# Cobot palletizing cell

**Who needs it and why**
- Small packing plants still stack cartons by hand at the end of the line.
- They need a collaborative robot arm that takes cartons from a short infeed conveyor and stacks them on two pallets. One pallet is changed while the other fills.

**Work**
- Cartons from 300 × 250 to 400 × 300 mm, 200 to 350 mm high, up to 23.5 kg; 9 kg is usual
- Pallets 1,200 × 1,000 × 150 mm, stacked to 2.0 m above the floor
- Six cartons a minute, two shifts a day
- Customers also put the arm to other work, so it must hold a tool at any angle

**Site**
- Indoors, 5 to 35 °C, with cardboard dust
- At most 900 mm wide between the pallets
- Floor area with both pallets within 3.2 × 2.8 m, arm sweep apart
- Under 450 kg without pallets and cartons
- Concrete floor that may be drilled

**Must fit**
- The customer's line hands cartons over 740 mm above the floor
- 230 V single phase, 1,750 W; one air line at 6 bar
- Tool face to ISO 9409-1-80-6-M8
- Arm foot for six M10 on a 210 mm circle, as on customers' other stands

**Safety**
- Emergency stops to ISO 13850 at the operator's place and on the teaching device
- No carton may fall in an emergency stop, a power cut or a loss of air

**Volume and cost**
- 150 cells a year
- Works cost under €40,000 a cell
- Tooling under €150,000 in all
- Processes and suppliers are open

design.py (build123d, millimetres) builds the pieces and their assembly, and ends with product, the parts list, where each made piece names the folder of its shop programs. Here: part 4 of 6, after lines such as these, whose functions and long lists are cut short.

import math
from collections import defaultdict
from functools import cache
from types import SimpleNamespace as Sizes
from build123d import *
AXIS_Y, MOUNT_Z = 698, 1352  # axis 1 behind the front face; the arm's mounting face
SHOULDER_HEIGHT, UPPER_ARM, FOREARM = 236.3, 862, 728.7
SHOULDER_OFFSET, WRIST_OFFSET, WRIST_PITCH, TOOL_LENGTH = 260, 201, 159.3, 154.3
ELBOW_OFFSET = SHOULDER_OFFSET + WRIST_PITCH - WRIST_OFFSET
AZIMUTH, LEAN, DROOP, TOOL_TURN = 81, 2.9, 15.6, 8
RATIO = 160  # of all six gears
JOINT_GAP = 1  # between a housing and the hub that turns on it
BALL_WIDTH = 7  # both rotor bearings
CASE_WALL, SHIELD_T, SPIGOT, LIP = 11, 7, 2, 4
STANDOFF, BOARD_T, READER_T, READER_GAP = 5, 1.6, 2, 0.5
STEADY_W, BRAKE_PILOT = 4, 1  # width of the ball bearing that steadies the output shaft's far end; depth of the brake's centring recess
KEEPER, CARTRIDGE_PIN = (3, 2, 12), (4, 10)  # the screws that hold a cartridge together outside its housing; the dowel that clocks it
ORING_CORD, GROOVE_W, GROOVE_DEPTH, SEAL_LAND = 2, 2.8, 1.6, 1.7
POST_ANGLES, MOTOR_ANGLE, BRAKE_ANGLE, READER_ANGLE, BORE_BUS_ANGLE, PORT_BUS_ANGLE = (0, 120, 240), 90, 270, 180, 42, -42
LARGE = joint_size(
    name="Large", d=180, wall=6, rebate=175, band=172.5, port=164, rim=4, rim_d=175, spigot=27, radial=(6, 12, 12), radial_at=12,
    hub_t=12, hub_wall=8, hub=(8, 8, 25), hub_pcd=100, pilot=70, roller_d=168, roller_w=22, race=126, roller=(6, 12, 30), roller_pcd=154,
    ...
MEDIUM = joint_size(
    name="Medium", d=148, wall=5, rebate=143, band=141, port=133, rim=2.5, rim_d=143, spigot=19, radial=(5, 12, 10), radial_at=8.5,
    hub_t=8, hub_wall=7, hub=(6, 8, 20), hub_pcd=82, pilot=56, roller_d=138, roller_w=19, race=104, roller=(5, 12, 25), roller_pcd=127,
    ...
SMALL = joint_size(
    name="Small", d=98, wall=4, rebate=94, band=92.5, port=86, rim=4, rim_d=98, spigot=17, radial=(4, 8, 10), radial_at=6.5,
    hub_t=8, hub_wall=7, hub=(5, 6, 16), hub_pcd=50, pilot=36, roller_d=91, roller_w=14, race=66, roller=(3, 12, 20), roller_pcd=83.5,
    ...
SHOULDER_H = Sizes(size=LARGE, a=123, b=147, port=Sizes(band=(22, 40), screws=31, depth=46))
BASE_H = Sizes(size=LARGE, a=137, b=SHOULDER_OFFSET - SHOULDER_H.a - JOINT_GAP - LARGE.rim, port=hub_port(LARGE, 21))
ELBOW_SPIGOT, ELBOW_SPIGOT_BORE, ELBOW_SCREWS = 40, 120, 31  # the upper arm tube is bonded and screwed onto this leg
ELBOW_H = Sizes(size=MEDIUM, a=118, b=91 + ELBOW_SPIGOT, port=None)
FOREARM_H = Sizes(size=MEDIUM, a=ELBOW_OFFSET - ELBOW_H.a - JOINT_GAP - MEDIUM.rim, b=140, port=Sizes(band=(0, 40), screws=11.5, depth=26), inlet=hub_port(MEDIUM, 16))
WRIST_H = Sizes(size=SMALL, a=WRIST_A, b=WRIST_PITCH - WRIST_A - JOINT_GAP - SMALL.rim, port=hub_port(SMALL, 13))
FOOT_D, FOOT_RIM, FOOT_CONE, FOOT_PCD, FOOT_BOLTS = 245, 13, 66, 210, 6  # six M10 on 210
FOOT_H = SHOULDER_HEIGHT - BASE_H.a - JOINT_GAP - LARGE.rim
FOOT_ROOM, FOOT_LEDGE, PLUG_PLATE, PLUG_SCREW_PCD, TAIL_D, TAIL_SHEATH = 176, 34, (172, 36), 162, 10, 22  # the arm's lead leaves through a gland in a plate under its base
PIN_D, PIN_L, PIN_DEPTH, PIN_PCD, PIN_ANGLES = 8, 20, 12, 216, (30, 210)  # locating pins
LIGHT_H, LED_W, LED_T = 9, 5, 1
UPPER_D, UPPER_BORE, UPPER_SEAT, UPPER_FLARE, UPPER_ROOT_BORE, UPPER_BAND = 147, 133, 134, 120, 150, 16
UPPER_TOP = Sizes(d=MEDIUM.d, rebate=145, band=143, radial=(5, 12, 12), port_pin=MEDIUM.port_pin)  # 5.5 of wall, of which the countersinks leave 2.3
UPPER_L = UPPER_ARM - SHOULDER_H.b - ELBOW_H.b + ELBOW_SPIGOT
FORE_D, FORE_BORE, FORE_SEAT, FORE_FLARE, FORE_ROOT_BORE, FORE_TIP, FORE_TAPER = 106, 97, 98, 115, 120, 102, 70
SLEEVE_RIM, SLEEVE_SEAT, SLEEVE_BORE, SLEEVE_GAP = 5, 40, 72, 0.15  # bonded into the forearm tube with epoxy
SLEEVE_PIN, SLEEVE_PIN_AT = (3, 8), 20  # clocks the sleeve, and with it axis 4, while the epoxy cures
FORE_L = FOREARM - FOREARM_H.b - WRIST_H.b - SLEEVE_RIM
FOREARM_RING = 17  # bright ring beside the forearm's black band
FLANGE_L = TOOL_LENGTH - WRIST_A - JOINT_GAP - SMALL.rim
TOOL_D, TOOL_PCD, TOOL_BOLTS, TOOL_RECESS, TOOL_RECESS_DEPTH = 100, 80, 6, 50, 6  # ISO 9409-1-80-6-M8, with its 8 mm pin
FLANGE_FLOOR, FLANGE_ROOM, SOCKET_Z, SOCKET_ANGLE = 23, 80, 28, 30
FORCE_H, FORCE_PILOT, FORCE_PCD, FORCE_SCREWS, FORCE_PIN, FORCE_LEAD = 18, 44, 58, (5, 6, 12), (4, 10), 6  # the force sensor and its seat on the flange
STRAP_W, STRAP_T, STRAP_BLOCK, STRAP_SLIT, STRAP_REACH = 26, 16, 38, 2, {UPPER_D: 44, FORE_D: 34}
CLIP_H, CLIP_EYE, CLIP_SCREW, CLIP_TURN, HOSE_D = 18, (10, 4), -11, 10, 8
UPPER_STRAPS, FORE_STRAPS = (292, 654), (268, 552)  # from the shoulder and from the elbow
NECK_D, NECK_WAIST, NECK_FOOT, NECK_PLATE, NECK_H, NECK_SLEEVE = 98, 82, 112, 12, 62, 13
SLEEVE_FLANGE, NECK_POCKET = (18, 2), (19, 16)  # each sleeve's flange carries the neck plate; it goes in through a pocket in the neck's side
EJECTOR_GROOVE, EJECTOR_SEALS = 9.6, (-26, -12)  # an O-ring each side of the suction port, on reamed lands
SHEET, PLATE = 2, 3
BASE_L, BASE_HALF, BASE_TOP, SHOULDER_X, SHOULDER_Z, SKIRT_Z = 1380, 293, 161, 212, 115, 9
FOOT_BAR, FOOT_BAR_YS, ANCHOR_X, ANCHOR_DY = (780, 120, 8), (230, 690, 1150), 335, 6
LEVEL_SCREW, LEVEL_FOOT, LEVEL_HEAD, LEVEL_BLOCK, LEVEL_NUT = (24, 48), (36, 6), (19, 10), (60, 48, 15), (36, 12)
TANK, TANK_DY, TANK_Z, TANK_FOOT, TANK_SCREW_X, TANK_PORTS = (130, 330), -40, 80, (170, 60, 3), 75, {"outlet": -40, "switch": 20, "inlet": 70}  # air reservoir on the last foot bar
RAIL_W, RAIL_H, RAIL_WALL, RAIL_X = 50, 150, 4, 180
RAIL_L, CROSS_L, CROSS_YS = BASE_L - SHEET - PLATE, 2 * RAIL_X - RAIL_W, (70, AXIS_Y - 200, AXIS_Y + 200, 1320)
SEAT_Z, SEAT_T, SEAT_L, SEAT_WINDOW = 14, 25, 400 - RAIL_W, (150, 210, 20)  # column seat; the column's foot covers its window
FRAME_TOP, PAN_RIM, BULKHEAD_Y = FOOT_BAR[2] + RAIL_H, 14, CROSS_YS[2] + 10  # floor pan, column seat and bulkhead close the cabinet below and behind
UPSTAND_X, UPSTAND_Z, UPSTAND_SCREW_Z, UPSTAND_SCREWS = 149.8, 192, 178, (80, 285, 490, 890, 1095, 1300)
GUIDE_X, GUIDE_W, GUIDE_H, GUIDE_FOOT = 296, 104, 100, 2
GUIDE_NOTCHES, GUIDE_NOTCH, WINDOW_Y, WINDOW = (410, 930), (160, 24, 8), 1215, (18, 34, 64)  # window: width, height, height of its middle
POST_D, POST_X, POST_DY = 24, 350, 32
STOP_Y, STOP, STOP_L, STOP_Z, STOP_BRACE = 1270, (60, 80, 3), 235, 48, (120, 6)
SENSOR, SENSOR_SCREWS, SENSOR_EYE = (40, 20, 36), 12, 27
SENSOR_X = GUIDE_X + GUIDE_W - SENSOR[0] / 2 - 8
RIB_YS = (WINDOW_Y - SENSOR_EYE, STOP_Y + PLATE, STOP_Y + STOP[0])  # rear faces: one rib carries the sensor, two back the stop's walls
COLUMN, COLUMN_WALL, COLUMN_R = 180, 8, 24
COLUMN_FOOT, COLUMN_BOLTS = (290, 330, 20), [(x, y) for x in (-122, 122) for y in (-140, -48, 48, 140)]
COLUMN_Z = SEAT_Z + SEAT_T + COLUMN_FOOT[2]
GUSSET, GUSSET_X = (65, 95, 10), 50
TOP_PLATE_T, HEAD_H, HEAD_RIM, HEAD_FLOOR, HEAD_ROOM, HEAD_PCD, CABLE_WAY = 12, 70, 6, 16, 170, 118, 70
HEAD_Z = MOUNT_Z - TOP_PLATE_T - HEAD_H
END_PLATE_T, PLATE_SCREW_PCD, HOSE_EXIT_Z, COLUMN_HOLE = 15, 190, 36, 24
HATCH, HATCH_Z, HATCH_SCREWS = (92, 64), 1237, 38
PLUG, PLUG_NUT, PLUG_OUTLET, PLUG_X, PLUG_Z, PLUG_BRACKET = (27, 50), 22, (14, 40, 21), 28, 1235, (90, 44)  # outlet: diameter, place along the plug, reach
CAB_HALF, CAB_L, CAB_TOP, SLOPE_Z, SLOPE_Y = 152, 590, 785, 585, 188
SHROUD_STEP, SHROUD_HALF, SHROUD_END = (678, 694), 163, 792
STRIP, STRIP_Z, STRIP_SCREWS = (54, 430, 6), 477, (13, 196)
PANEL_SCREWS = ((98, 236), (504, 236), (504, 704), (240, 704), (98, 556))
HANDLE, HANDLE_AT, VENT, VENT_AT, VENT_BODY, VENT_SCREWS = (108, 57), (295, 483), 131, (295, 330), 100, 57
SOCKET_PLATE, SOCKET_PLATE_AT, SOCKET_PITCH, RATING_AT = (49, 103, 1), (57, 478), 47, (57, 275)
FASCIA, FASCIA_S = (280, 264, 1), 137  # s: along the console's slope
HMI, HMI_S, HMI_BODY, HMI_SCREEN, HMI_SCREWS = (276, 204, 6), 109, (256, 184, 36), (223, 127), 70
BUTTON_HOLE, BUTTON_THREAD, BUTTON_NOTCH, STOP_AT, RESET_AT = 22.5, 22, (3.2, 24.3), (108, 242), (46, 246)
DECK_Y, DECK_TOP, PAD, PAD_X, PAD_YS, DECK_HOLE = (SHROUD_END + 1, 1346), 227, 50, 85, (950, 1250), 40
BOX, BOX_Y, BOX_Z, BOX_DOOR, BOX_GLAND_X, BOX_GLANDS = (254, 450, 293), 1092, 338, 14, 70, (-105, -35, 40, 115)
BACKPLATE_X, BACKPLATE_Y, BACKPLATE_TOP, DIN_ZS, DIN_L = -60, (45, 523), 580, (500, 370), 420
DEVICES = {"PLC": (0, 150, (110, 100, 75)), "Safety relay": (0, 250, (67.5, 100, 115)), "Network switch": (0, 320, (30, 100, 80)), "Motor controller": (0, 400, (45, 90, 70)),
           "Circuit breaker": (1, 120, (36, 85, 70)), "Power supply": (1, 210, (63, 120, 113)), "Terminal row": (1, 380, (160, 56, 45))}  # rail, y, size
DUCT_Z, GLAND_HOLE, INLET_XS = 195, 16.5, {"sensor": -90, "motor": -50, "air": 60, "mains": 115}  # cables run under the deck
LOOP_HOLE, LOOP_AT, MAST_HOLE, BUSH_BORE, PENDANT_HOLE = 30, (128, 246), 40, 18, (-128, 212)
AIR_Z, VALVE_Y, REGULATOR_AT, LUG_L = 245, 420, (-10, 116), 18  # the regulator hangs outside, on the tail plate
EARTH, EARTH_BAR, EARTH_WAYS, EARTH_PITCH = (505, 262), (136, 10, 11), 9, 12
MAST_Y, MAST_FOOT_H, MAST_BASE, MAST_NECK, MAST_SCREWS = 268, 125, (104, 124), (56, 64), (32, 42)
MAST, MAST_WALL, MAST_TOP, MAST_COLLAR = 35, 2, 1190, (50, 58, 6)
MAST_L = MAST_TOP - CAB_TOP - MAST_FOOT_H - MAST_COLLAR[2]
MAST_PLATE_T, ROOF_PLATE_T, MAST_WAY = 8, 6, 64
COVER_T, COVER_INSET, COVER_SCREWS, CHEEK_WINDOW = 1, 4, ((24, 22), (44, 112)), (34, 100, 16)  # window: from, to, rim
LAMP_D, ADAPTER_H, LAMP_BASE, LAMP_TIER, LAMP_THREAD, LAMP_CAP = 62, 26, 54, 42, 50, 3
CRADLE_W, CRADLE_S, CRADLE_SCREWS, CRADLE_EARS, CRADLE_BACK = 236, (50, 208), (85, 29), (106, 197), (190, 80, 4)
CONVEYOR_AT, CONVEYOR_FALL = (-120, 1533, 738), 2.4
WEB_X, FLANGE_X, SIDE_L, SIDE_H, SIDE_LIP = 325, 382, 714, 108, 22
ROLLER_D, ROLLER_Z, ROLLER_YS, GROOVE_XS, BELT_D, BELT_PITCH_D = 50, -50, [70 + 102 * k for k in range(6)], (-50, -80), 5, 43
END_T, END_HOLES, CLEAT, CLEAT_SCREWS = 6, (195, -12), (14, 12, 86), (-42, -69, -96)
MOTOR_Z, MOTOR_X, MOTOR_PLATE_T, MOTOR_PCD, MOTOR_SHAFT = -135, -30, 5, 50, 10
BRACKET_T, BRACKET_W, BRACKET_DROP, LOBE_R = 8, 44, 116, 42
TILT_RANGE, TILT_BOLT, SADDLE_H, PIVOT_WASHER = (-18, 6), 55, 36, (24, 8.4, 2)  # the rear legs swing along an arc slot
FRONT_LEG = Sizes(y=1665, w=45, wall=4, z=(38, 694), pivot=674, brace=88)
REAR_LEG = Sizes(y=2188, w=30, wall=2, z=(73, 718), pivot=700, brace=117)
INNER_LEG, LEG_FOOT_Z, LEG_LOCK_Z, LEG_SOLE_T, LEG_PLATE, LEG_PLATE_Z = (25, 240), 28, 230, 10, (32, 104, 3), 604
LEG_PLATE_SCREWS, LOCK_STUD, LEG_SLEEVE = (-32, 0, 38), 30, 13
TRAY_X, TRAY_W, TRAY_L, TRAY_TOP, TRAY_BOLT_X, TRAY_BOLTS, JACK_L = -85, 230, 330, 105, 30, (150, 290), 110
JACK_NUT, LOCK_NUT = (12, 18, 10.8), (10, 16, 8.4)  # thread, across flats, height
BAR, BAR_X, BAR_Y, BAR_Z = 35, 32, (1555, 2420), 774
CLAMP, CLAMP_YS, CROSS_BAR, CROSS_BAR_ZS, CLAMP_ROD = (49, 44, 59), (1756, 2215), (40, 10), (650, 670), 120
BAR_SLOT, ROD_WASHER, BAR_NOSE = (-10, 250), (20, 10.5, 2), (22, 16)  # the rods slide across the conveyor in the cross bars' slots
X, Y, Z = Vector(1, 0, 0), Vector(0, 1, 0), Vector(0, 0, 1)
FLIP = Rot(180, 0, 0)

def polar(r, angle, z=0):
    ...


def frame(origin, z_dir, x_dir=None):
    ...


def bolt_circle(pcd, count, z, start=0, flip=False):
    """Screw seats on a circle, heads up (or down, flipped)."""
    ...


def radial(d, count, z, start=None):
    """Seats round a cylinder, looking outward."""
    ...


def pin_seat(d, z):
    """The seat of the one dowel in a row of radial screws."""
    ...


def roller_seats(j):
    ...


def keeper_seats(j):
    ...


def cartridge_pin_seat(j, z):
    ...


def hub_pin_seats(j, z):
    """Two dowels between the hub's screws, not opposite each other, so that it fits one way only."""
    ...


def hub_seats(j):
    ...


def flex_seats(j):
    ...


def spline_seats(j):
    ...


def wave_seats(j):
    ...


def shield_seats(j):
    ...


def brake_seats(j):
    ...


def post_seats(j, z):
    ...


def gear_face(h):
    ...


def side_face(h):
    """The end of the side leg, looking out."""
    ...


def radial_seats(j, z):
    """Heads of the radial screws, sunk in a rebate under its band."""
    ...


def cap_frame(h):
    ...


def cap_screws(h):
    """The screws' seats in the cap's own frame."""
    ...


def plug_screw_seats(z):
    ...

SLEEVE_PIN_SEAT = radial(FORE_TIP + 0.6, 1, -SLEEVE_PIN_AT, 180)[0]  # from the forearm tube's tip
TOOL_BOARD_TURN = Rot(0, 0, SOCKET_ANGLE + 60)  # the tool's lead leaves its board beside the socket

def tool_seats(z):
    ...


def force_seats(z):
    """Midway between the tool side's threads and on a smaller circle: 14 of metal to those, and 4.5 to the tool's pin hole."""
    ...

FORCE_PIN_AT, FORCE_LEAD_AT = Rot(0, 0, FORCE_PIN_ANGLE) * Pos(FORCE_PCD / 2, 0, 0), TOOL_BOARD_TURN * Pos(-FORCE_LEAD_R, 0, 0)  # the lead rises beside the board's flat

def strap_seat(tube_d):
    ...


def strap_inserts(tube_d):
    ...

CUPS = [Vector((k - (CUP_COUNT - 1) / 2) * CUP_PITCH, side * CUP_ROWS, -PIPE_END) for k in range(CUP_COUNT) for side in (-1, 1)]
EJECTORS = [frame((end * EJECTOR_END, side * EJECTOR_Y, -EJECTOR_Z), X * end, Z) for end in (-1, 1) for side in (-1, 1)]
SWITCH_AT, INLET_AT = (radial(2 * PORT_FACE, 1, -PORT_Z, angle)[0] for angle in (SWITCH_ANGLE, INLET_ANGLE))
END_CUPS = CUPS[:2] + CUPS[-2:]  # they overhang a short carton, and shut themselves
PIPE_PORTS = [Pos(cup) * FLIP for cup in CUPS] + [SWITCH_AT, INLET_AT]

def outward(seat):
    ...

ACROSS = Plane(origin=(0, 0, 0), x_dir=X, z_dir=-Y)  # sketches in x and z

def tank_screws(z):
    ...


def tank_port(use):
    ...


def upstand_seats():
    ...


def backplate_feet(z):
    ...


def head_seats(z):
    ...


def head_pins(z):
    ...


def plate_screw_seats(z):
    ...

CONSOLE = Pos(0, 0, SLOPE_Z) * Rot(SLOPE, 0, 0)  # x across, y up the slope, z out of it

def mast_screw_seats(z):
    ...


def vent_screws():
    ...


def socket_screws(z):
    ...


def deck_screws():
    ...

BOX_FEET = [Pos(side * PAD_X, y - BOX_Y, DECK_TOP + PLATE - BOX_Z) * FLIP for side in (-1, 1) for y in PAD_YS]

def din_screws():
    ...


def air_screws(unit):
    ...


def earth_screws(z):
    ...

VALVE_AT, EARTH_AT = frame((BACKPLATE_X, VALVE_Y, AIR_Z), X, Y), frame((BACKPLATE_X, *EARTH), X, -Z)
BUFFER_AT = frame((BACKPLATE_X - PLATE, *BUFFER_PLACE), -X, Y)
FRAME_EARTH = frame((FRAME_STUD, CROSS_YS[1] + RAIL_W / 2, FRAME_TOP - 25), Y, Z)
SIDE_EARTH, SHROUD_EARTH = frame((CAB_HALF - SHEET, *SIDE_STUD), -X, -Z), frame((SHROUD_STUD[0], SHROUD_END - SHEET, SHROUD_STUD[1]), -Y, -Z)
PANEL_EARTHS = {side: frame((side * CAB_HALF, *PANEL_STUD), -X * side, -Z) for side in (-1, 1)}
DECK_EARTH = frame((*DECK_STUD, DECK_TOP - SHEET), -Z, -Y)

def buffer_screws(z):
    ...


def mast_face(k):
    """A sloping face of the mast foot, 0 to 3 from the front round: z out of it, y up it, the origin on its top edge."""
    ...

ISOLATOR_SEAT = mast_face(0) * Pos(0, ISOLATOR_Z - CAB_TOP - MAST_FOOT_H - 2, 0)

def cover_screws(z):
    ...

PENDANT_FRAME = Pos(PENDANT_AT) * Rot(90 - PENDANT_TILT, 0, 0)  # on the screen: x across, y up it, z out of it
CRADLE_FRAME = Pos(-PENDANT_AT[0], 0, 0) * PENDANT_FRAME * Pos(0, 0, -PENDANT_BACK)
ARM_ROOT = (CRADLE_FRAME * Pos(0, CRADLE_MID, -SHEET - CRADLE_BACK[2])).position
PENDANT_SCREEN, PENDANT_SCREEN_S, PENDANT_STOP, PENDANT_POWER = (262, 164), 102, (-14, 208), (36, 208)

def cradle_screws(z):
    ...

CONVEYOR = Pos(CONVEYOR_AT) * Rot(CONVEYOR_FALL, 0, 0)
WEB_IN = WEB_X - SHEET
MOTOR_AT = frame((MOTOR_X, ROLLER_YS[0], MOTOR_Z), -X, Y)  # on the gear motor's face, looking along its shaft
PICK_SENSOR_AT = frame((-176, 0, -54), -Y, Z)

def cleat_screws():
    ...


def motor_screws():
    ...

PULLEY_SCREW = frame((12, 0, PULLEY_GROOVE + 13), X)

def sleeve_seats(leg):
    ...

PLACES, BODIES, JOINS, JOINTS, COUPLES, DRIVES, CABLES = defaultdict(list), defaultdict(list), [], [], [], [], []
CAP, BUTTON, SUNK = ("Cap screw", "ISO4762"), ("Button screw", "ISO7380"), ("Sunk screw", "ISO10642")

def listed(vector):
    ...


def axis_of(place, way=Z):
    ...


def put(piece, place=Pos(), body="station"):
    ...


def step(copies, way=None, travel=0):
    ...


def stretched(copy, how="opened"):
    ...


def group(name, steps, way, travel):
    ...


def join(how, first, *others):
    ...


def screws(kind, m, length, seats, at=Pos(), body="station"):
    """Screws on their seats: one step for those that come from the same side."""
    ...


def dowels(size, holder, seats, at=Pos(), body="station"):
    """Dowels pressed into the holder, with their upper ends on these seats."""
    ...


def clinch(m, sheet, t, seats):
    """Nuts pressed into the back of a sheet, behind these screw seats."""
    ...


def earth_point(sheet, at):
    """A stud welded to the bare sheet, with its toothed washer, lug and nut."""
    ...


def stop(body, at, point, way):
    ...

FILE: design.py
# ---------------------------------------------------------------- base and column
def build_base():
    bars = [put("Foot bar", Pos(0, y, 0)) for y in FOOT_BAR_YS]
    rails = [put("Base rail", frame((side * RAIL_X, SHEET, FOOT_BAR[2] + RAIL_H / 2), Y, X)) for side in (-1, 1)]
    members = [put("Cross member", frame((-CROSS_L / 2, y, FOOT_BAR[2] + RAIL_H / 2), X, Y)) for y in CROSS_YS]
    seat = put("Column seat", Pos(0, AXIS_Y, SEAT_Z))
    posts = [put("Guide post", Pos(side * POST_X, y - POST_DY, GUIDE_H - PLATE)) for y in FOOT_BAR_YS[::2] for side in (-1, 1)]
    halves = [Pos(0, BASE_L / 2, 0) * Rot(0, 0, turn) for turn in (180, 0)]
    covers = [put("Shoulder cover", at) for at in halves]
    tail = put("Tail plate", Pos(0, BASE_L, 0) * ACROSS.location)
    for rail, cover in zip(rails, covers):  # fillet welds
        join("weld", rail, *bars, *members, seat, cover, tail)
    join("weld", seat, *members[1:3])
    for k, post in enumerate(posts):
        join("weld", post, bars[k // 2 * 2])
    fitted = [s for cover, at in zip(covers, halves) for s in group(cover.lower(), [step(cover), clinch(5, cover, PLATE, [at * seat for seat in upstand_seats()])], Z, 220)]
    feet = [(bar, rail, Pos(0, y + ANCHOR_DY, 0) * Rot(0, 0, turn)) for bar, y in zip(bars, FOOT_BAR_YS) for rail, turn in zip(rails, (180, 0))]
    ribs = [join("weld", put("Outrigger", at * ACROSS.location), bar, rail) for bar, rail, at in feet]
    pads = [join("weld", put("Levelling block", at * Pos(ANCHOR_X, 0, FOOT_BAR[2])), bar) for bar, _, at in feet]
    levellers = [put("Levelling screw", at * Pos(ANCHOR_X, 0, 0)) for *_, at in feet]
    nuts = [put("Levelling nut", at * Pos(ANCHOR_X, 0, FOOT_BAR[2] + LEVEL_BLOCK[2])) for *_, at in feet]
    wall = Pos(0, BULKHEAD_Y, 0) * ACROSS.location
    bulkhead, lid = join("weld", put("Bulkhead", wall), members[2]), join("weld", put("Tail cover", Pos(0, 0, FRAME_TOP)), members[3], tail)
    welded = [step(bars), step(rails, Z, 200), step(members, Z, 200), step(seat, Z, 200), step(ribs + pads + posts, Z, 120), *group("tail plate", [step(tail), clinch(5, tail, PLATE, air_screws(REGULATOR))], Y, 30), *fitted,
              step(bulkhead, Y, 20), step(lid, Z, 40), *earth_point(members[1], FRAME_EARTH), step(levellers, -Z, 65), step(nuts, Z, 40)]
    return [*group("base frame", welded, Z, 100), step(join("glue", put("Cable entry foam", wall), bulkhead), Y, 15)]


REGULATOR, TANK_AT = frame((REGULATOR_AT[0], BASE_L, REGULATOR_AT[1]), Y, -X), Pos(0, FOOT_BAR_YS[2], 0)
TANK_FITTINGS = {"Air elbow": TANK_AT * tank_port("outlet"), "Pressure switch": TANK_AT * tank_port("switch"), "Non-return elbow": TANK_AT * tank_port("inlet") * Rot(0, 0, 90)}


def build_air_supply():
    tank = [step(put("Air reservoir", TANK_AT)), step([put(*fitting) for fitting in TANK_FITTINGS.items()], Z, 15)]
    return [*group("reservoir", tank, Z, 200), *screws(CAP, 6, 10, tank_screws(FOOT_BAR[2] + TANK_FOOT[2]), TANK_AT),
            step(put("Filter regulator", REGULATOR), Y, 30), *screws(BUTTON, 5, 8, air_screws(REGULATOR * Pos(0, 0, 3)))]


COLUMN_AT, PLUG_AT = Pos(0, AXIS_Y, 0), frame((PLUG_X, AXIS_Y, PLUG_Z), X, Y)


def build_column():
    foot, column = put("Column foot", COLUMN_AT * Pos(0, 0, SEAT_Z + SEAT_T)), put("Column", COLUMN_AT * Pos(0, 0, COLUMN_Z))
    gussets = [put("Gusset", COLUMN_AT * frame((i * GUSSET_X, k * COLUMN / 2, COLUMN_Z), X * k, Y * k)) for k in (-1, 1) for i in (-1, 1)]
    end = put("Column end plate", COLUMN_AT * Pos(0, 0, HEAD_Z - END_PLATE_T))
    bracket = join("weld", put("Plug bracket", PLUG_AT), end)
    join("weld", column, foot, end, *gussets)
    join("weld", foot, *gussets)
    bushes = [step(join("press", put("Cable bush", COLUMN_AT * frame((0, side * COLUMN / 2, DUCT_Z), -Y * side)), column), Y * side, 15) for side in (-1, 1)]
    steps = group("column", [step(foot), step(column, Z, 50), step(gussets[:2], -Y, 100), step(gussets[2:], Y, 100), *group("column end", [step(end), step(bracket, -Z, 10)], Z, 80), *bushes], Z, 200)
    return steps + screws(CAP, 12, 40, [Pos(x, y, COLUMN_Z) for x, y in COLUMN_BOLTS], COLUMN_AT)


def build_column_head():
    collar_ = join("glue", put("Column collar", COLUMN_AT * Pos(0, 0, CAB_TOP)), "Column-1")
    hatch, top = COLUMN_AT * frame((COLUMN / 2, 0, HATCH_Z), X, Y), COLUMN_AT * Pos(0, 0, MOUNT_Z)
    plate = put("Top plate", top * Pos(0, 0, -TOP_PLATE_T))
    head, liner = put("Column head", COLUMN_AT * Pos(0, 0, HEAD_Z)), put("Hose bush", COLUMN_AT * frame((0, HEAD_ROOM / 2 - 0.4, HEAD_Z + HOSE_EXIT_Z), Y))
    join("press", head, liner)
    nut = {"put": [put("Base connector nut", PLUG_AT * Pos(0, 0, -PLATE))], "path": [listed(-X * 18), listed(Z * 70)]}  # down the end plate's cable way
    return [step(collar_, Z, 520), step(put("Base connector", PLUG_AT), X, 100), nut, step(put("Column hatch", hatch), X, 20), *screws(SUNK, 4, 10, [Pos(k * HATCH_SCREWS, 0, PLATE) for k in (-1, 1)], hatch),
            dowels((PIN_D, PIN_L), "Column end plate-1", head_pins(HEAD_Z + PIN_L / 2), COLUMN_AT), step(head, Z, 50), *screws(CAP, 10, 30, head_seats(HEAD_Z + HEAD_FLOOR), COLUMN_AT), step(liner, -Y, 30),
            step(plate, Z, 30), *screws(SUNK, 6, 20, plate_screw_seats(-0.3), top), dowels((PIN_D, PIN_L), plate, [Pos(polar(PIN_PCD / 2, angle, PIN_L / 2)) for angle in PIN_ANGLES], top)]


def build_guides():
    steps = []
    for side, hand in ((-1, "Left"), (1, "Right")):
        turn, outer = Rot(0, 0, 90 - 90 * side), GUIDE_X + GUIDE_W
        guide = put(f"{hand} guide")
        caps = [put("Guide cap", Pos(side * (GUIDE_X + GUIDE_W / 2), y, (GUIDE_H + GUIDE_FOOT) / 2) * ACROSS.location) for y in (PLATE, BASE_L)]
        root = frame((side * outer, STOP_Y + STOP[0] / 2, STOP_Z), X * side, Y)
        bar, cap = put("Pallet stop", root), put("Stop cap", root * Pos(0, 0, STOP_L) * Rot(0, 45, 0))
        ribs = [put("Guide rib", Pos(0, y - PLATE / 2, 0) * turn * ACROSS.location) for y in RIB_YS]
        brace = put("Stop brace", frame((side * outer, STOP_Y + STOP[0], STOP_Z), Y, X * side))
        join("weld", guide, *caps, *ribs, brace, join("weld", bar, cap, brace))
        eye = frame((side * SENSOR_X, RIB_YS[0], WINDOW[2]), -Y, X * side)
        inside = [step(guide), step(ribs, -Z, 110), step(caps[0], -Y, 20), step(caps[1], Y, 20), step(bar, X * side, 30), step(cap, X * side, 50), step(brace, Y, 20), step(put("Photo sensor", eye), -Z, 110),
                  *screws(BUTTON, 4, 10, [Pos(k * SENSOR_SCREWS, 0, PLATE) for k in (-1, 1)], eye)]
        steps += group(f"{hand} guide".lower(), inside, Z, 200) + screws(BUTTON, 8, 16, [Pos(side * POST_X, y - POST_DY, GUIDE_H) for y in FOOT_BAR_YS[::2]])
    return steps


# ---------------------------------------------------------------- cabinet, mast and deck
def build_backplate():
    plate, middle = put("Backplate"), sum(BACKPLATE_Y) / 2
    steps = [step(plate), clinch(5, plate, PLATE, [*din_screws(), *air_screws(VALVE_AT), *[EARTH_AT * s for s in earth_screws(0)]])]
    rails = [put("DIN rail", frame((BACKPLATE_X, middle, z), X, Y)) for z in DIN_ZS]
    steps += [step(rails, X, 20), *screws(BUTTON, 5, 6, [s * Pos(0, 0, 1) for s in din_screws()])]
    for name, (rail, y, _) in DEVICES.items():
        steps.append(step(join("snap", put(name, frame((BACKPLATE_X, y, DIN_ZS[rail]), X, Y)), rails[rail]), X, 30))
    steps += [step(put("Air valve", VALVE_AT), X, 30), *screws(BUTTON, 5, 8, air_screws(VALVE_AT * Pos(0, 0, 3)))]
    steps += [step(put("Earth bar", EARTH_AT), X, 20), *screws(BUTTON, 5, 16, earth_screws(EARTH_BAR[2]), EARTH_AT)]
    steps += [clinch(5, plate, PLATE, buffer_screws(0)), step(put("Drive buffer", BUFFER_AT), -X, 20), *screws(BUTTON, 5, 8, buffer_screws(SHEET))]
    return [step(put("Floor pan"), -Y, CROSS_YS[1] + RAIL_W), *group("backplate", steps, Z, 60), *screws(CAP, 4, 10, backplate_feet(FRAME_TOP + SHEET + PLATE))]


def build_mast():
    at = Pos(0, MAST_Y, CAB_TOP)
    foot, plate, neck, mast = put("Mast foot", at), put("Mast plate", at), put("Mast collar", at * Pos(0, 0, MAST_FOOT_H)), put("Mast", Pos(0, MAST_Y, MAST_TOP - MAST_L))
    adapter, arm = put("Lamp adapter", Pos(0, MAST_Y, MAST_TOP)), put("Cradle arm", frame((0, MAST_Y - MAST / 2, ARM_ROOT.Z), -Y, X))
    back = put("Cradle back", CRADLE_FRAME * Pos(0, 0, -SHEET - CRADLE_BACK[2]))
    cheeks = [put("Mast cheek", at * mast_face(k)) for k in (1, 3)]
    join("weld", mast, join("weld", neck, join("weld", foot, plate, *cheeks)), adapter, join("weld", arm, back))
    lamp, out = Pos(0, MAST_Y, MAST_TOP + ADAPTER_H), axis_of(CRADLE_FRAME)
    tiers = [put("Lamp base", lamp)] + [put(name, lamp * Pos(0, 0, LAMP_BASE + k * LAMP_TIER)) for k, name in enumerate(("Clear lamp tier", "Clear lamp tier", "Green lamp tier"))]
    tiers[-1] = [tiers[-1], put("Lamp cap", lamp * Pos(0, 0, LAMP_BASE + 3 * LAMP_TIER))]
    switch, bush = at * ISOLATOR_SEAT, join("press", put("Cable bush", at * Pos(0, 0, MAST_FOOT_H - SHEET)), neck)
    isolator, back_off = [put(piece, switch) for piece in ("Isolator", "Isolator knob", "Isolator lock slide")], -axis_of(switch) * 20
    join("press", *isolator[:2])
    contacts = {"put": [put("Isolator contacts", switch * Pos(0, 0, -SHEET))], "path": [listed(back_off), listed(-Z * 100)]}  # through the mast plate
    covers = [s for face in (at * mast_face(1), at * mast_face(3)) for s in (step(put("Mast cover", face), axis_of(face), 10), *screws(BUTTON, 3, 6, cover_screws(COVER_T), face))]
    return [step(foot), step(cheeks[0], X, 20), step(cheeks[1], -X, 20), step(plate, -Z, 20), step(neck, Z, 20), step(mast, Z, 20), step(adapter, Z, 20), step(arm, -Y, 20), step(back, out, 20),
            step(bush, -Z, 140), *[step(tier, Z, 30) for tier in tiers], step(put("Pendant cradle", CRADLE_FRAME), out, 30),
            *screws(BUTTON, 4, 6, cradle_screws(0), CRADLE_FRAME), step(isolator, axis_of(switch), 60), contacts, *covers]


def fit_gland(piece, at, t=SHEET):
    return [step(put(piece, at), axis_of(at), 15), step(put("Gland nut", at * Pos(0, 0, -t)), -axis_of(at), 12)]


def side_frame(side, x):
    """The flat frame of a side sheet whose outer face lies at side * x."""
    return frame((side * x - SHEET * (side > 0), 0, 0), X, Y)


def build_cabinet():
    front, out = put("Cabinet front"), axis_of(CONSOLE)
    sides = {side: put(name, side_frame(side, CAB_HALF)) for side, name in ((-1, "Left cabinet side"), (1, "Right cabinet side"))}
    roof = put("Roof plate", Pos(0, MAST_Y, CAB_TOP - SHEET - ROOF_PLATE_T))
    join("weld", front, *sides.values(), join("weld", roof, *sides.values()))
    steps = [step(front), step(roof, -Z, 20)]
    for side, sheet in sides.items():
        nuts = clinch(6, sheet, SHEET, [frame((side * CAB_HALF, *p), X * side) for p in PANEL_SCREWS])
        steps += group(f"cabinet side {side + 2}", [step(sheet), nuts], X * side, 30)
    steps += [*earth_point(sides[1], SIDE_EARTH), step(put("Large grommet", Pos(0, MAST_Y, CAB_TOP)), -Z, 20)]
    for side in sides:
        steps += [step(put("Joining strip", frame((side * (CAB_HALF - SHEET), CAB_L, STRIP_Z), -X * side, Y)), Y, 60),
                  *screws(CAP, 6, 8, [frame((side * CAB_HALF, CAB_L - STRIP_SCREWS[0], STRIP_Z + k * STRIP_SCREWS[1]), X * side) for k in (-1, 1)])]
    face, panel = CONSOLE * Pos(0, 0, FASCIA[2]), CONSOLE * Pos(0, HMI_S, FASCIA[2])
    hmi = [put("Touch panel", panel), put("Touch screen", panel * Pos(0, 0, HMI[2] - 2))]
    join("glue", *hmi)
    steps += [step(put("Fascia", CONSOLE), out, 10), step(hmi, out, 50), step(put("Panel bracket", panel), -out, 45),
              *screws(BUTTON, 5, 10, [Pos(k * HMI_SCREWS, 0, -HMI_BODY[2] - SHEET) * FLIP for k in (-1, 1)], panel)]
    for names, spot in ((("Stop button", "Stop button head"), STOP_AT), (("Reset button",), RESET_AT)):
        steps += [step([put(name, face * Pos(spot)) for name in names], out, 30), step(put(f"{names[0]} contacts", CONSOLE * Pos(*spot, -SHEET)), -out, 20)]
    plate = frame((CAB_HALF, *SOCKET_PLATE_AT), X, Y)
    ports = [plate * Pos(0, k * SOCKET_PITCH / 2, 0) for k in (-1, 1)]
    steps += [step(put("Socket plate", plate), X, 10), *screws(BUTTON, 3, 6, socket_screws(SOCKET_PLATE[2]), plate),
              step([put("Service socket", p * Pos(0, 0, SOCKET_PLATE[2])) for p in ports], X, 30), step([put("Socket nut", p * Pos(0, 0, -SHEET)) for p in ports], -X, 25),
              step(join("glue", put("Rating plate", frame((CAB_HALF, *RATING_AT), X, Y)), sides[1]), X, 10)]
    steps += fit_gland("Cable gland", Pos(*PENDANT_HOLE, CAB_TOP))
    steps += group("mast", build_mast(), Z, 30) + screws(CAP, 6, 16, mast_screw_seats(CAB_TOP - SHEET - ROOF_PLATE_T), Pos(0, MAST_Y, 0))
    steps = group("cabinet", steps, -Y, 700)
    steps += screws(CAP, 5, 8, [frame((side * CAB_HALF, y, UPSTAND_SCREW_Z), X * side) for side in sides for y in UPSTAND_SCREWS[:3]])
    shroud, lids = put("Column shroud"), [put("Shroud lid", Pos(0, 0, CAB_TOP - SHEET / 2) * Rot(0, turn, 0)) for turn in (0, 180)]
    join("weld", shroud, *lids)
    steps += group("shroud", [step(shroud), step(lids, Z, 10), *earth_point(shroud, SHROUD_EARTH), step(put("Small grommet", frame((LOOP_AT[0], SHROUD_END, LOOP_AT[1]), Y)), -Y, 12)], Y, 820)
    steps += screws(CAP, 6, 8, [frame((side * CAB_HALF, CAB_L + STRIP_SCREWS[0], STRIP_Z + k * STRIP_SCREWS[1]), X * side) for side in sides for k in (-1, 1)])
    for side in sides:
        on_panel = lambda p: frame((side * (CAB_HALF + SHEET), *p), X * side, Y * side)
        red = put("Side panel", side_frame(side, CAB_HALF + SHEET))
        inside = [step(red), *earth_point(red, PANEL_EARTHS[side]), step(join("snap", put("Panel handle", on_panel(HANDLE_AT)), red), X * side, 30), step(put("Filter fan", on_panel(VENT_AT)), X * side, 50),
                  *screws(BUTTON, 4, 10, [s * Pos(0, 0, -SHEET) * FLIP for s in vent_screws()], on_panel(VENT_AT))]
        steps += group(f"side panel {side + 2}", inside, X * side, 60) + screws(CAP, 6, 10, [on_panel(p) for p in PANEL_SCREWS])
    return steps


def build_pendant():
    glass, button = PENDANT_FRAME * Pos(0, PENDANT_SCREEN_S, -2), PENDANT_FRAME * Pos(PENDANT_STOP)
    shells = [join("rests", put("Pendant back", PENDANT_FRAME), "Pendant cradle-1"), put("Teach pendant", PENDANT_FRAME)]
    fittings = [put("Pendant screen", glass), put("Pendant stop collar", button), put("Pendant stop head", button), put("Pendant power button", PENDANT_FRAME * Pos(PENDANT_POWER))]
    return [step(shells + fittings, axis_of(PENDANT_FRAME), 40)]


def build_deck():
    deck, end = put("Rear deck"), put("Deck end")
    pads, box = [put("Deck pad", Pos(side * PAD_X, y, DECK_TOP)) for side in (-1, 1) for y in PAD_YS], Pos(0, BOX_Y, BOX_Z)
    join("weld", deck, *pads)
    inside = [step(deck), step(pads, Z, 10), *earth_point(deck, DECK_EARTH), step(put("Large grommet", Pos(0, BOX_Y, DECK_TOP)), -Z, 12),
              *group("deck end", [step(end), clinch(5, end, 2 * SHEET, deck_screws())], Y, 40), *screws(CAP, 5, 8, deck_screws()), step(put("Control box", box), Z, 30), *screws(CAP, 6, 16, [s * Pos(0, 0, SHEET + PLATE) for s in BOX_FEET], box)]
    for use, x in INLET_XS.items():
        inside += fit_gland("Air bulkhead" if use == "air" else "Cable gland", frame((x, DECK_Y[1], DUCT_Z), Y))
    return group("deck", inside, Z, 80) + screws(CAP, 5, 8, [frame((side * CAB_HALF, y, UPSTAND_SCREW_Z), X * side) for side in (-1, 1) for y in UPSTAND_SCREWS[3::2]])


# ---------------------------------------------------------------- arm
ACROSS_ARM = polar(1, AZIMUTH)  # axes 2, 3 and 4
FORWARD = Z.cross(ACROSS_ARM)  # axis 5
UP_ARM = Z * math.cos(math.radians(LEAN)) + FORWARD * math.sin(math.radians(LEAN))
OUT_ARM = FORWARD * math.cos(math.radians(DROOP)) - Z * math.sin(math.radians(DROOP))
FOOT_AT = Pos(0, AXIS_Y, MOUNT_Z)
BASE_AT = frame(FOOT_AT.position + Z * SHOULDER_HEIGHT, Z, ACROSS_ARM)

SHOULDER_AT = frame(BASE_AT.position + ACROSS_ARM * SHOULDER_OFFSET, ACROSS_ARM, UP_ARM)
ELBOW_AT = frame(SHOULDER_AT.position + UP_ARM * UPPER_ARM, ACROSS_ARM, -UP_ARM)
FOREARM_AT = frame(ELBOW_AT.position - ACROSS_ARM * ELBOW_OFFSET, -ACROSS_ARM, OUT_ARM)
WRIST_1_AT = frame(FOREARM_AT.position + OUT_ARM * FOREARM, -ACROSS_ARM, -OUT_ARM)
WRIST_2_AT = frame(WRIST_1_AT.position + ACROSS_ARM * WRIST_PITCH, -FORWARD, -ACROSS_ARM)
WRIST_3_AT = frame(WRIST_2_AT.position + FORWARD * WRIST_PITCH, Z, -FORWARD)
TOOL_AT = Pos(WRIST_3_AT.position - Z * TOOL_LENGTH) * Rot(0, 0, TOOL_TURN)
TOOL_BOARD_AT = TOOL_AT * TOOL_BOARD_TURN * Pos(0, 0, FLANGE_FLOOR + STANDOFF)
UPPER_AT, FORE_AT = SHOULDER_AT * side_face(SHOULDER_H), FOREARM_AT * side_face(FOREARM_H)
LINKS = ("station", "shoulder link", "upper arm", "forearm", "wrist 1 link", "wrist 2 link", "tool")
# name, housing, its piece, where it lies, the link that carries it, the link on its hub, how the hub lies
AXES = (("base", BASE_H, "Base", BASE_AT, 1, 0, X), ("shoulder", SHOULDER_H, "Shoulder", SHOULDER_AT, 2, 1, Z), ("elbow", ELBOW_H, "Elbow", ELBOW_AT, 2, 3, OUT_ARM),
        ("wrist 1", WRIST_H, "Wrist", WRIST_1_AT, 3, 4, -FORWARD), ("wrist 2", WRIST_H, "Wrist", WRIST_2_AT, 4, 5, Z), ("wrist 3", WRIST_H, "Wrist", WRIST_3_AT, 5, 6, polar(1, TOOL_TURN)))
CAP_STEPS = []


def bus_socket_at(j, angle):
    """The terminal block that takes the wires from the hollow shaft looks inward, the other one outward."""
    return Pos(polar(j.board.bus, angle, j.z_board + BOARD_T)) * Rot(0, 0, angle + 180 * (angle == BORE_BUS_ANGLE))


def tool_plug_at(angle):
    return TOOL_BOARD_AT * Pos(0, 0, -SMALL.z_board) * bus_socket_at(SMALL, angle)


def brake_socket_at(j):
    return Pos(polar(j.board.brake, BRAKE_ANGLE, j.z_board + BOARD_T)) * Rot(0, 0, BRAKE_ANGLE)


def fit_cap(h, piece, at, body):
    place = at * cap_frame(h)
    cap, gasket = put(f"{piece} cap", place, body), put(f"{piece} gasket", place, body)
    join("glue", cap, gasket)
    CAP_STEPS.extend([*group(cap.lower(), [step(cap), step(gasket, -axis_of(place), 60)], axis_of(place), 60), *screws(SUNK, 3, 10 if h is BASE_H else 8, cap_screws(h), place, body)])


def build_joint(number):
    """One joint module, built aside: rotor, motor, gear, output, brake, encoders and board go into the housing as a cartridge."""
    name, h, piece, at, carried_by, drives, clocking = AXES[number]
    j, case, out, rotor = h.size, LINKS[carried_by], LINKS[drives], f"{name} rotor"
    g, inward = at * gear_face(h), axis_of(at)
    o = frame(g.position, inward, clocking)  # the output's frame
    part = lambda what, place=g, body=case: put(f"{j.name} {what}", place, body)
    fix = lambda size, seats, place=g, body=case: screws(CAP, size[0], size[2], seats, place, body)
    bearing = lambda size, z, bodies=(rotor, case): [put(f"Bearing {size[0]}x{size[1]} {side} ring", g * Pos(0, 0, z), body) for side, body in zip(("inner", "outer"), bodies)]

    shaft, magnets, front, rear = part("rotor shaft", body=rotor), part("rotor", body=rotor), bearing(j.front, j.z_case + LIP), bearing(j.rear, j.z_rear)
    shaft_seal = part("shaft seal", body=rotor)
    join("press", join("glue", shaft, magnets), front[0], rear[0], shaft_seal)
    motor_case, stator, shield, wave, carrier = part("motor case"), part("stator"), part("end shield"), part("wave generator", body=rotor), part("gear carrier")
    join("glue", motor_case, stator, front[1])
    bush, spring = part("lead bush", g * Pos(polar(j.lead_r, MOTOR_ANGLE, j.z_rear))), part("wave spring", g * Pos(0, 0, j.z_rear + BALL_WIDTH))
    join("press", shield, bush)
    steps = [step(motor_case), step([stator, part("windings")], inward, 70)]
    steps += group(rotor, [step(shaft), step(magnets, inward, 90), step(front, -inward, 25), step(rear, inward, 50), step(shaft_seal, -inward, 10)], inward, 100)
    steps += [step(spring, inward, 50), *group(f"{name} shield", [step(shield), step(bush, -inward, 15)], inward, 50), step([part("brake"), part("brake disc", body=rotor)], inward, 35), *fix(j.brake, brake_seats(j))]
    if j.sink:
        sink, pad = part("heat sink"), put("Thermal pad", g * Pos(0, 0, j.z_board), case)
        steps += [step(join("glue", sink, pad), inward, 40), step(pad, inward, 10)]
    else:
        steps.append(step([put("Standoff", g * s, case) for s in post_seats(j, j.z_top)], inward, 10))
    steps += [*fix(j.shield, shield_seats(j)), step(wave, -inward, 30), *fix(j.wave, wave_seats(j), body=rotor), step(part("circular spline"), -inward, 30),
              *group(f"{name} carrier", [step(carrier), dowels(CARTRIDGE_PIN, carrier, [cartridge_pin_seat(j, j.roller_w + CARTRIDGE_PIN[1]) * FLIP], g, case)], -inward, 30), *fix(j.spline, spline_seats(j))]

    outer, seal, flexspline, tube = part("roller bearing outer ring"), part("lip seal"), part("flexspline", o, out), part("output shaft", o, out)
    inner = part("roller bearing inner ring", o, out)
    join("press", outer, seal)
    output = [step([outer, inner]), dowels(j.hub_pin, inner, hub_pin_seats(j, -JOINT_GAP - j.hub_pin[1] / 2), o, out), step(seal, -inward, 10),
              step(flexspline, inward, 20), step(tube, inward, 70), *fix(j.flex, flex_seats(j), o, out)]
    steps += group(f"{name} output", output, -inward, 170) + fix(KEEPER, keeper_seats(j))

    # The steady bearing's inner ring floats on the output shaft, so that no thrust reaches it
    # Both encoder rings are bonded while a gauge, laid on the board's seat, holds them at the read head's gap
    steady, motor_ring, output_ring = bearing(j.steady, j.z_end - STEADY_W, (out, rotor)), part("motor encoder ring", body=rotor), part("output encoder ring", o, out)
    join("glue", shaft, steady[1], motor_ring)
    join("glue", tube, output_ring)
    steps += [step(steady, inward, 15), step(motor_ring, inward, 15), step(output_ring, inward, 10)]

    size = j.board.name
    board, reader = put(f"{size} drive board", g * Pos(0, 0, j.z_board), case), put(f"{size} encoder reader", g * Pos(0, 0, j.z_board) * Rot(0, 0, READER_ANGLE), case)
    sockets = [put(f"{size} brake socket", g * brake_socket_at(j), case)] + [put(f"{size} bus terminal", g * bus_socket_at(j, angle), case) for angle in (BORE_BUS_ANGLE, PORT_BUS_ANGLE)]
    join("solder", board, reader, *sockets)
    steps += group(f"{name} board", [step(board), step(reader, -inward, 12), step(sockets, inward, 12)], inward, 20) + screws(CAP, 3, 6 if j.sink else 5, post_seats(j, j.z_board + BOARD_T), g, case)

    hub = part("hub", o, out)
    module = [step(put(f"{piece} housing", at, case)), *group(f"{name} cartridge", steps, -inward, 200), *fix(j.roller, roller_seats(j)),
              step(hub, -inward, 20), *fix(j.hub, hub_seats(j), o, out),
              step(join("press", part("hub bush", o * Pos(0, 0, -JOINT_GAP - j.hub_t), out), hub), -inward, 20),
              seal_step(j, o * Pos(0, 0, -JOINT_GAP - j.rim - j.spigot) * FLIP, out)]
    fit_cap(h, piece, at, case)

    where = {"at": listed(g.position), "axis": listed(inward)}
    JOINTS.extend([{"name": name, "type": "hinge", "on": LINKS[number], "moves": LINKS[number + 1], **where, "range": [-360, 360]}, {"name": rotor, "type": "hinge", "on": case, "moves": rotor, **where}])
    COUPLES.append({"follows": rotor, "drive": name, "ratio": RATIO if carried_by > drives else -RATIO, "between": [wave, flexspline], "unit": True})
    DRIVES.append({"joint": name, "by": [stator, magnets], "rated": j.rated, "peak": j.peak, "speed": j.speed, "brake": True})
    lay_joint_leads(j, g, case)
    return module, o


def seal_step(j, end, body):
    """The O-ring of a spigot; end looks out of the spigot's end."""
    return stretched(put(f"{j.name} O-ring", end * Pos(0, 0, -SEAL_LAND - GROOVE_W / 2), body))


def close_port(j, at, screws_z, body, port, *bands):
    """The dowel that clocks a spigot in its port, the radial screws, both in the frame at, and the bands (piece, z) that cover them."""
    pin = dowels(j.port_pin, port, [pin_seat(j.rebate - 0.7, screws_z)], at, body)
    return [pin, *screws(SUNK, j.radial[0], j.radial[2], radial_seats(j, screws_z), at, body), *[stretched(put(piece, at * Pos(0, 0, z), body)) for piece, z in bands]]


def fit_straps(size, tube_d, at, spots, toward, body):
    """Hose straps, slid down the tube; gives the steps and the hose's way through their clips."""
    steps, way, along = [], [], axis_of(at)
    for spot in spots:
        place = frame(at.position + along * spot, along, toward)
        strap, clip = join("clamp", put(f"{size} strap", place, body), f"{size} tube-1"), place * Pos(tube_d / 2 + STRAP_REACH[tube_d], 0, 0)
        inserts = [step(join("press", put(f"Insert M{m}", place * seat, body), strap), axis_of(place * seat), 10) for m, (_, seat) in strap_inserts(tube_d).items()]
        steps += [*group(strap.lower(), [step(strap), *inserts], along, 620 - spot), *screws(CAP, 5, 30, [strap_seat(tube_d)], place, body),
                  step(put("Hose clip", clip, body), toward, 10), *screws(CAP, 4, 10, [frame((5, CLIP_SCREW, 0), X)], clip, body)]
        way.append(stop(body, clip, (*CLIP_EYE, 0), Z))
    return steps, way


def build_gripper():
    manifold, cups = put("Gripper manifold", TOOL_AT, "tool"), [put("End cup" if cup in END_CUPS else "Suction cup", TOOL_AT * Pos(cup), "tool") for cup in CUPS]
    ejectors = []
    for k, at in enumerate(TOOL_AT * e for e in EJECTORS):
        seals = [stretched(put("Ejector O-ring", at * Pos(0, 0, z), "tool")) for z in EJECTOR_SEALS]
        ejectors += group(f"ejector {k + 1}", [step(put("Ejector", at, "tool")), *seals], axis_of(at), 45)
    inserts = [put("Port insert", TOOL_AT * port, "tool") for port in PIPE_PORTS] + [put("Ejector insert", TOOL_AT * e, "tool") for e in EJECTORS]
    sleeves = [put("Neck sleeve", TOOL_AT * seat, "tool") for seat in tool_seats(-NECK_PLATE)]
    join("glue", join("press", manifold, *inserts), *sleeves)
    fitted = [{"put": [sleeve], "path": [listed(-Z * (NECK_PLATE + 0.5)), listed(axis_of(TOOL_AT, outward(seat)) * 30)]} for sleeve, seat in zip(sleeves, tool_seats(0))]
    inside = [step(manifold), *fitted, *[step(i, axis_of(TOOL_AT * at), 12) for i, at in zip(inserts, PIPE_PORTS + EJECTORS)],
              *ejectors, step(cups, -Z, 15),
              *[step(put(piece, TOOL_AT * at, "tool"), axis_of(TOOL_AT * at), 15) for piece, at in (("Vacuum switch", SWITCH_AT), ("Air elbow", INLET_AT))]]
    pin = dowels((PIN_D, PIN_L), "Force sensor-1", [Pos(TOOL_PCD / 2, 0, -PIN_L / 2) * FLIP], TOOL_AT, "tool")
    return [pin, *group("gripper", inside, -Z, 20), *screws(CAP, 8, 25, tool_seats(-NECK_PLATE - SLEEVE_FLANGE[1]), TOOL_AT, "tool")]


def build_arm():
    foot = put("Arm base", FOOT_AT)
    light, strip = put("Light ring", FOOT_AT * Pos(0, 0, FOOT_CONE)), put("LED strip", FOOT_AT * Pos(0, 0, FOOT_CONE + (LIGHT_H - LED_W) / 2))
    join("glue", foot, light, strip)
    under = FOOT_AT * Pos(0, 0, FOOT_LEDGE - PLATE)
    gland = [step(put("Connector plate", under)), *fit_gland("Cable gland", under * FLIP, PLATE)]
    steps = group("arm base", [step(foot), *group("base gland", gland, -Z, 70), *screws(BUTTON, 4, 10, plug_screw_seats(0), under)], Z, 40)
    steps += [*screws(CAP, 10, 40, bolt_circle(FOOT_PCD, FOOT_BOLTS, FOOT_RIM), FOOT_AT), stretched(strip, "wound"), step(light, Z, 40)]
    (modules, hubs), hose = zip(*[build_joint(k) for k in range(6)]), []
    hub_face = lambda k, j: hubs[k] * Pos(0, 0, -JOINT_GAP - j.rim)
    steps += group("base joint", modules[0], Z, 50) + close_port(LARGE, FOOT_AT, FOOT_H - LARGE.radial_at, LINKS[0], foot, ("Base band", FOOT_CONE + LIGHT_H))
    steps += group("shoulder joint", modules[1], ACROSS_ARM, 50) + close_port(LARGE, hub_face(1, LARGE), -LARGE.radial_at, LINKS[1], "Base housing-1", ("Shoulder band", -BASE_H.port.band[1]))

    port = SHOULDER_H.port
    steps += group("upper arm", [step(put("Upper arm tube", UPPER_AT, LINKS[2])), seal_step(LARGE, UPPER_AT * Pos(0, 0, 1 - port.depth) * FLIP, LINKS[2])], UP_ARM, 60)
    steps += close_port(LARGE, UPPER_AT, -port.screws, LINKS[2], "Shoulder housing-1", ("Upper arm root band", -port.band[1]))
    straps, way = fit_straps("Upper arm", UPPER_D, UPPER_AT, [s - SHOULDER_H.b for s in UPPER_STRAPS], ACROSS_ARM.cross(UP_ARM), LINKS[2])
    steps, hose = steps + straps + group("elbow joint", modules[2], UP_ARM, ELBOW_SPIGOT + 20), hose + [way]
    join("glue", "Upper arm tube-1", "Elbow housing-1")
    steps += close_port(UPPER_TOP, UPPER_AT, UPPER_L - ELBOW_SPIGOT + ELBOW_SCREWS, LINKS[2], "Elbow housing-1", ("Upper arm top band", UPPER_L - UPPER_BAND))

    port = FOREARM_H.port
    steps += [step(put("Forearm elbow", FOREARM_AT, LINKS[3]), -ACROSS_ARM, 40), *close_port(MEDIUM, hub_face(2, MEDIUM), -MEDIUM.radial_at, LINKS[3], "Forearm elbow-1", ("Elbow ring", -FOREARM_H.inlet.band[1]))]
    fit_cap(FOREARM_H, "Forearm", FOREARM_AT, LINKS[3])
    tube, tip = put("Forearm tube", FORE_AT, LINKS[3]), FORE_AT * Pos(0, 0, FORE_L)
    sleeve = join("glue", put("Wrist sleeve", tip, LINKS[3]), tube)
    inside = [step(tube), step(sleeve, OUT_ARM, 50), dowels(SLEEVE_PIN, sleeve, [SLEEVE_PIN_SEAT], tip, LINKS[3]), seal_step(MEDIUM, FORE_AT * Pos(0, 0, 1 - port.depth) * FLIP, LINKS[3]),
              seal_step(SMALL, tip * Pos(0, 0, SLEEVE_RIM + SMALL.spigot), LINKS[3])]
    steps += group("forearm", inside, OUT_ARM, 40) + close_port(MEDIUM, FORE_AT, -port.screws, LINKS[3], "Forearm elbow-1", ("Forearm ring", -port.band[1]), ("Forearm band", FOREARM_RING - port.band[1]))
    straps, way = fit_straps("Forearm", FORE_D, FORE_AT, [s - FOREARM_H.b for s in FORE_STRAPS], ACROSS_ARM.cross(OUT_ARM) + ACROSS_ARM * math.tan(math.radians(CLIP_TURN)), LINKS[3])
    steps, hose = steps + straps, hose + [way]

    for k, way, band in ((3, OUT_ARM, "Wrist ring"), (4, ACROSS_ARM, "Wrist band"), (5, FORWARD, "Wrist band")):
        steps += group(f"{AXES[k][0]} joint", modules[k], way, 35) + close_port(SMALL, AXES[k][3] * side_face(WRIST_H), -SMALL.radial_at, LINKS[k], f"Wrist housing-{k - 2}", (band, -WRIST_H.port.band[1]))
    socket = TOOL_AT * radial(SMALL.d, 1, SOCKET_Z, SOCKET_ANGLE)[0]
    flange, (m, _, length) = put("Tool flange", TOOL_AT, "tool"), FORCE_SCREWS
    sensor = put("Force sensor", TOOL_AT, "tool")
    inside = [step(flange), *group("force sensor", [step(sensor), dowels(FORCE_PIN, sensor, [Pos(0, 0, FLANGE_FLOOR) * FORCE_PIN_AT], TOOL_AT, "tool")], -Z, 15),
              *screws(SUNK, m, length, force_seats(FLANGE_FLOOR - 0.2), TOOL_AT, "tool"), step(put("Tool socket", socket, "tool"), axis_of(socket), 15), step([put("Standoff", TOOL_BOARD_AT * s, "tool") for s in post_seats(SMALL, -STANDOFF)], Z, 10)]
    board, plugs = put("Tool board", TOOL_BOARD_AT, "tool"), [put("Small bus terminal", tool_plug_at(BORE_BUS_ANGLE), "tool")]
    plugs += [put("Signal socket", tool_plug_at(angle), "tool") for angle in (PORT_BUS_ANGLE, MOTOR_ANGLE)]
    join("solder", board, *plugs)
    inside += group("tool board", [step(board), step(plugs, Z, 12)], Z, 45) + screws(CAP, 3, 5, post_seats(SMALL, BOARD_T), TOOL_BOARD_AT, "tool")
    steps += group("tool flange", inside, -Z, 30)
    steps += close_port(SMALL, TOOL_AT, FLANGE_L - SMALL.radial_at, "tool", flange, ("Wrist band", FLANGE_L - WRIST_H.port.band[1]))
    return steps + CAP_STEPS + build_gripper(), hose


# ---------------------------------------------------------------- conveyor
def build_stand(leg):
    """Two legs and their brace, welded, with the feet; gives the steps and the legs' frames."""
    x0, front = CONVEYOR_AT[0], leg is FRONT_LEG
    kind, reach = "Front" if front else "Rear", WEB_X + BRACKET_T
    frames = [Pos(x0 + side * (reach + leg.w / 2), leg.y, 0) for side in (-1, 1)]
    brace = put(f"{kind} brace", frame((x0 - reach, leg.y, leg.brace), X, Y))
    legs = [put(f"{kind} leg", f * Pos(0, 0, leg.z[0]) * Rot(0, 0, 0 if front else 90 - 90 * side)) for f, side in zip(frames, (-1, 1))]
    steps = [step(join("weld", brace, *legs)), step(legs[0], -X, 20), step(legs[1], X, 20)]
    steps.append(step([join("weld", put(f"{kind} leg sleeve", f * s), tube) for f, tube in zip(frames, legs) for s in sleeve_seats(leg)], X, 50))
    if front:
        tray = join("weld", put("Foot tray", Pos(TRAY_X, leg.y + leg.w / 2, 0)), brace)
        steps += [step([join("weld", put("Leg sole", f * Pos(0, 0, LEG_FOOT_Z)), tube) for f, tube in zip(frames, legs)], -Z, 20), step(tray, Y, 20)]
        jacks = [Pos(TRAY_X + TRAY_BOLT_X, leg.y + leg.w / 2 + y, 0) for y in TRAY_BOLTS]
        steps += [step([join("weld", put("Jack nut", at * Pos(0, 0, TRAY_TOP - PLATE) * FLIP), tray) for at in jacks], -Z, 110), step([put("Jack screw", at * Pos(0, 0, JACK_L)) for at in jacks], Z, JACK_L + 5),
                  step([put("Jack nut", at * Pos(0, 0, TRAY_TOP - PLATE - JACK_NUT[2]) * FLIP) for at in jacks], -Z, 110)]
        plates = [f * frame((0, -leg.w / 2, LEG_PLATE_Z), -Y, X) for f in frames]
        steps += [step([put("Leg plate", p) for p in plates], -Y, 10), *screws(BUTTON, 4, 8, [p * Pos(0, dz, LEG_PLATE[2]) for p in plates for dz in LEG_PLATE_SCREWS])]
    else:
        bosses = [f * frame((side * leg.w / 2, 0, LEG_LOCK_Z), X * side) for f, side in zip(frames, (-1, 1))]
        steps += [step(join("weld", put("Lock boss", b), tube), axis_of(b), 10) for b, tube in zip(bosses, legs)]
        steps += [step([put("Inner leg", f * Pos(0, 0, LEG_FOOT_Z)) for f in frames], -Z, 260)]
        steps += [step(put("Lock knob", b * Pos(0, 0, LOCK_STUD - (leg.w - INNER_LEG[0]) / 2)), axis_of(b), 40) for b in bosses]
    for f in frames:
        foot = put("Levelling foot", f)
        steps += group(foot.lower(), [step(foot), step(put("Lock nut", f * Pos(0, 0, LEG_FOOT_Z - LOCK_NUT[2])), Z, 40)], -Z, 40)
    return steps, frames


def build_conveyor():
    x0 = CONVEYOR_AT[0]
    webs = {side: put(f"{hand} conveyor side", CONVEYOR) for side, hand in ((-1, "Left"), (1, "Right"))}
    bars = [put("Cross bar", Pos(x0, y, z)) for y, z in zip(CLAMP_YS, CROSS_BAR_ZS)]
    steps = [step(bars)]
    for side, web in webs.items():
        cleat = put("Cleat", CONVEYOR * Pos(side * (WEB_IN - CLEAT[0] / 2), 0, CLEAT_SCREWS[1]))
        brackets = [put(f"{kind} bracket", frame((x0 + side * WEB_X - BRACKET_T * (side < 0), leg.y, leg.pivot), X, Y)) for kind, leg in (("Front", FRONT_LEG), ("Rear", REAR_LEG))]
        join("weld", web, *bars, cleat, *brackets)
        steps += [step(web, X * side, 30), step(cleat, -Y, 30), step(brackets, -Z, 90)]
    motor_at, eye, ahead = CONVEYOR * MOTOR_AT, CONVEYOR * PICK_SENSOR_AT, axis_of(CONVEYOR, -Y)
    plate, case, shaft, pulley = put("End plate", CONVEYOR), put("Gear motor", motor_at), put("Gear motor shaft", motor_at, "conveyor drive"), put("Drive pulley", motor_at, "conveyor drive")
    end = [step(plate), step(join("weld", put("Motor plate", motor_at), plate), -ahead, 20), step([case, shaft], X, 50), *screws(CAP, 5, 12, motor_screws(), motor_at), step(pulley, -X, 40),
           step(put("Set screw", motor_at * PULLEY_SCREW, "conveyor drive"), axis_of(motor_at * PULLEY_SCREW), 12), step(put("Photo sensor", eye), -ahead, 20),
           *screws(BUTTON, 4, 12, [Pos(k * SENSOR_SCREWS, 0, END_T) for k in (-1, 1)], eye)]
    steps += group("conveyor end", end, ahead, 130) + screws(BUTTON, 5, 16, cleat_screws(), CONVEYOR)
    JOINTS.append({"name": "conveyor", "type": "hinge", "on": "station", "moves": "conveyor drive", "at": listed(motor_at.position), "axis": [1, 0, 0]})
    DRIVES.append({"joint": "conveyor", "by": [case, shaft], "rated": 3, "peak": 6, "speed": 900, "brake": False})
    driver, wheel, last, belts = "conveyor", pulley, (ROLLER_YS[0], MOTOR_Z), []
    for k, y in enumerate(ROLLER_YS):
        at, name = CONVEYOR * frame((0, y, ROLLER_Z), X, Y), f"roller {k + 1}"
        roller = put("Roller", at, name)
        steps += [step([roller, put("Roller axle", at)], axis_of(CONVEYOR), 80), *screws(CAP, 8, 16, [frame((side * WEB_X, y, ROLLER_Z), X * side) for side in webs], CONVEYOR)]
        belt = put("Link belt" if k else "Drive belt", CONVEYOR * frame((GROOVE_XS[k % 2], *last), X, (0, y - last[0], ROLLER_Z - last[1])))
        JOINTS.append({"name": name, "type": "hinge", "on": "station", "moves": name, "at": listed(at.position), "axis": [1, 0, 0]})
        COUPLES.append({"follows": name, "drive": driver, "between": [roller, wheel], "belt": belt})
        driver, wheel, last, belts = name, roller, (y, ROLLER_Z), belts + [stretched(belt, "wound")]
    steps += belts  # each is threaded round its two wheels and butt-welded there
    for leg in (FRONT_LEG, REAR_LEG):
        stand, frames = build_stand(leg)
        steps += group(f"stand {leg.y}", stand, -Z, 200)
        seats = lambda z: [f * frame((side * leg.w / 2, 0, z), X * side) for f, side in zip(frames, (-1, 1))]
        pivots, locks = seats(leg.pivot), seats(leg.pivot - BRACKET_DROP)
        if leg is FRONT_LEG:
            steps += [step(put("Pivot washer", s), axis_of(s), 10) for s in pivots]
            pivots = [s * Pos(0, 0, PIVOT_WASHER[2]) for s in pivots] + locks
        steps += screws(CAP, 8, leg.w + 10, pivots)
    for seat in locks:
        out = axis_of(seat)
        at = frame(seat.position, out, Z)
        steps += [step(put("Tilt bolt", at * Pos(0, 0, -REAR_LEG.w - BRACKET_T) * FLIP), -out, TILT_BOLT + 5), step(put("Tilt saddle", at), out, 50), step(put("Tilt knob", at * Pos(0, 0, PLATE)), out, 30)]
    clamps = [Pos(BAR_X, y, BAR_Z) for y in CLAMP_YS]
    for clamp, z in zip(clamps, CROSS_BAR_ZS):
        over, under = Pos(BAR_X, clamp.position.Y, z + CROSS_BAR[1]), Pos(BAR_X, clamp.position.Y, z) * FLIP
        rod = put("Clamp rod", clamp * Pos(0, 0, -BAR / 2 - 1.5))
        steps += [step(put("Rod washer", over), Z, 10), *group(rod.lower(), [step(rod), step(put("Lock nut", over * Pos(0, 0, ROD_WASHER[2])), -Z, 60)], Z, 60),
                  step(put("Rod washer", under), -Z, 40), step(put("Lock nut", under * Pos(0, 0, ROD_WASHER[2])), -Z, 40), step(put("Bar clamp", clamp), Z, 20)]
    bar = put("Guide bar", frame((BAR_X, BAR_Y[0], BAR_Z), Y, X))
    plugs = [put(piece, frame((BAR_X, y, BAR_Z), Y * way, X)) for piece, y, way in zip(("Bar buffer", "Bar plug"), BAR_Y, (-1, 1))]
    join("press", bar, *plugs)
    steps += [step(bar, Y, 720), step(plugs[0], -Y, 20), step(plugs[1], Y, 20), step([put("Clamp lever", c * Pos(0, 0, BAR / 2)) for c in clamps], Z, 20)]
    return group("conveyor", steps, Y, 200)
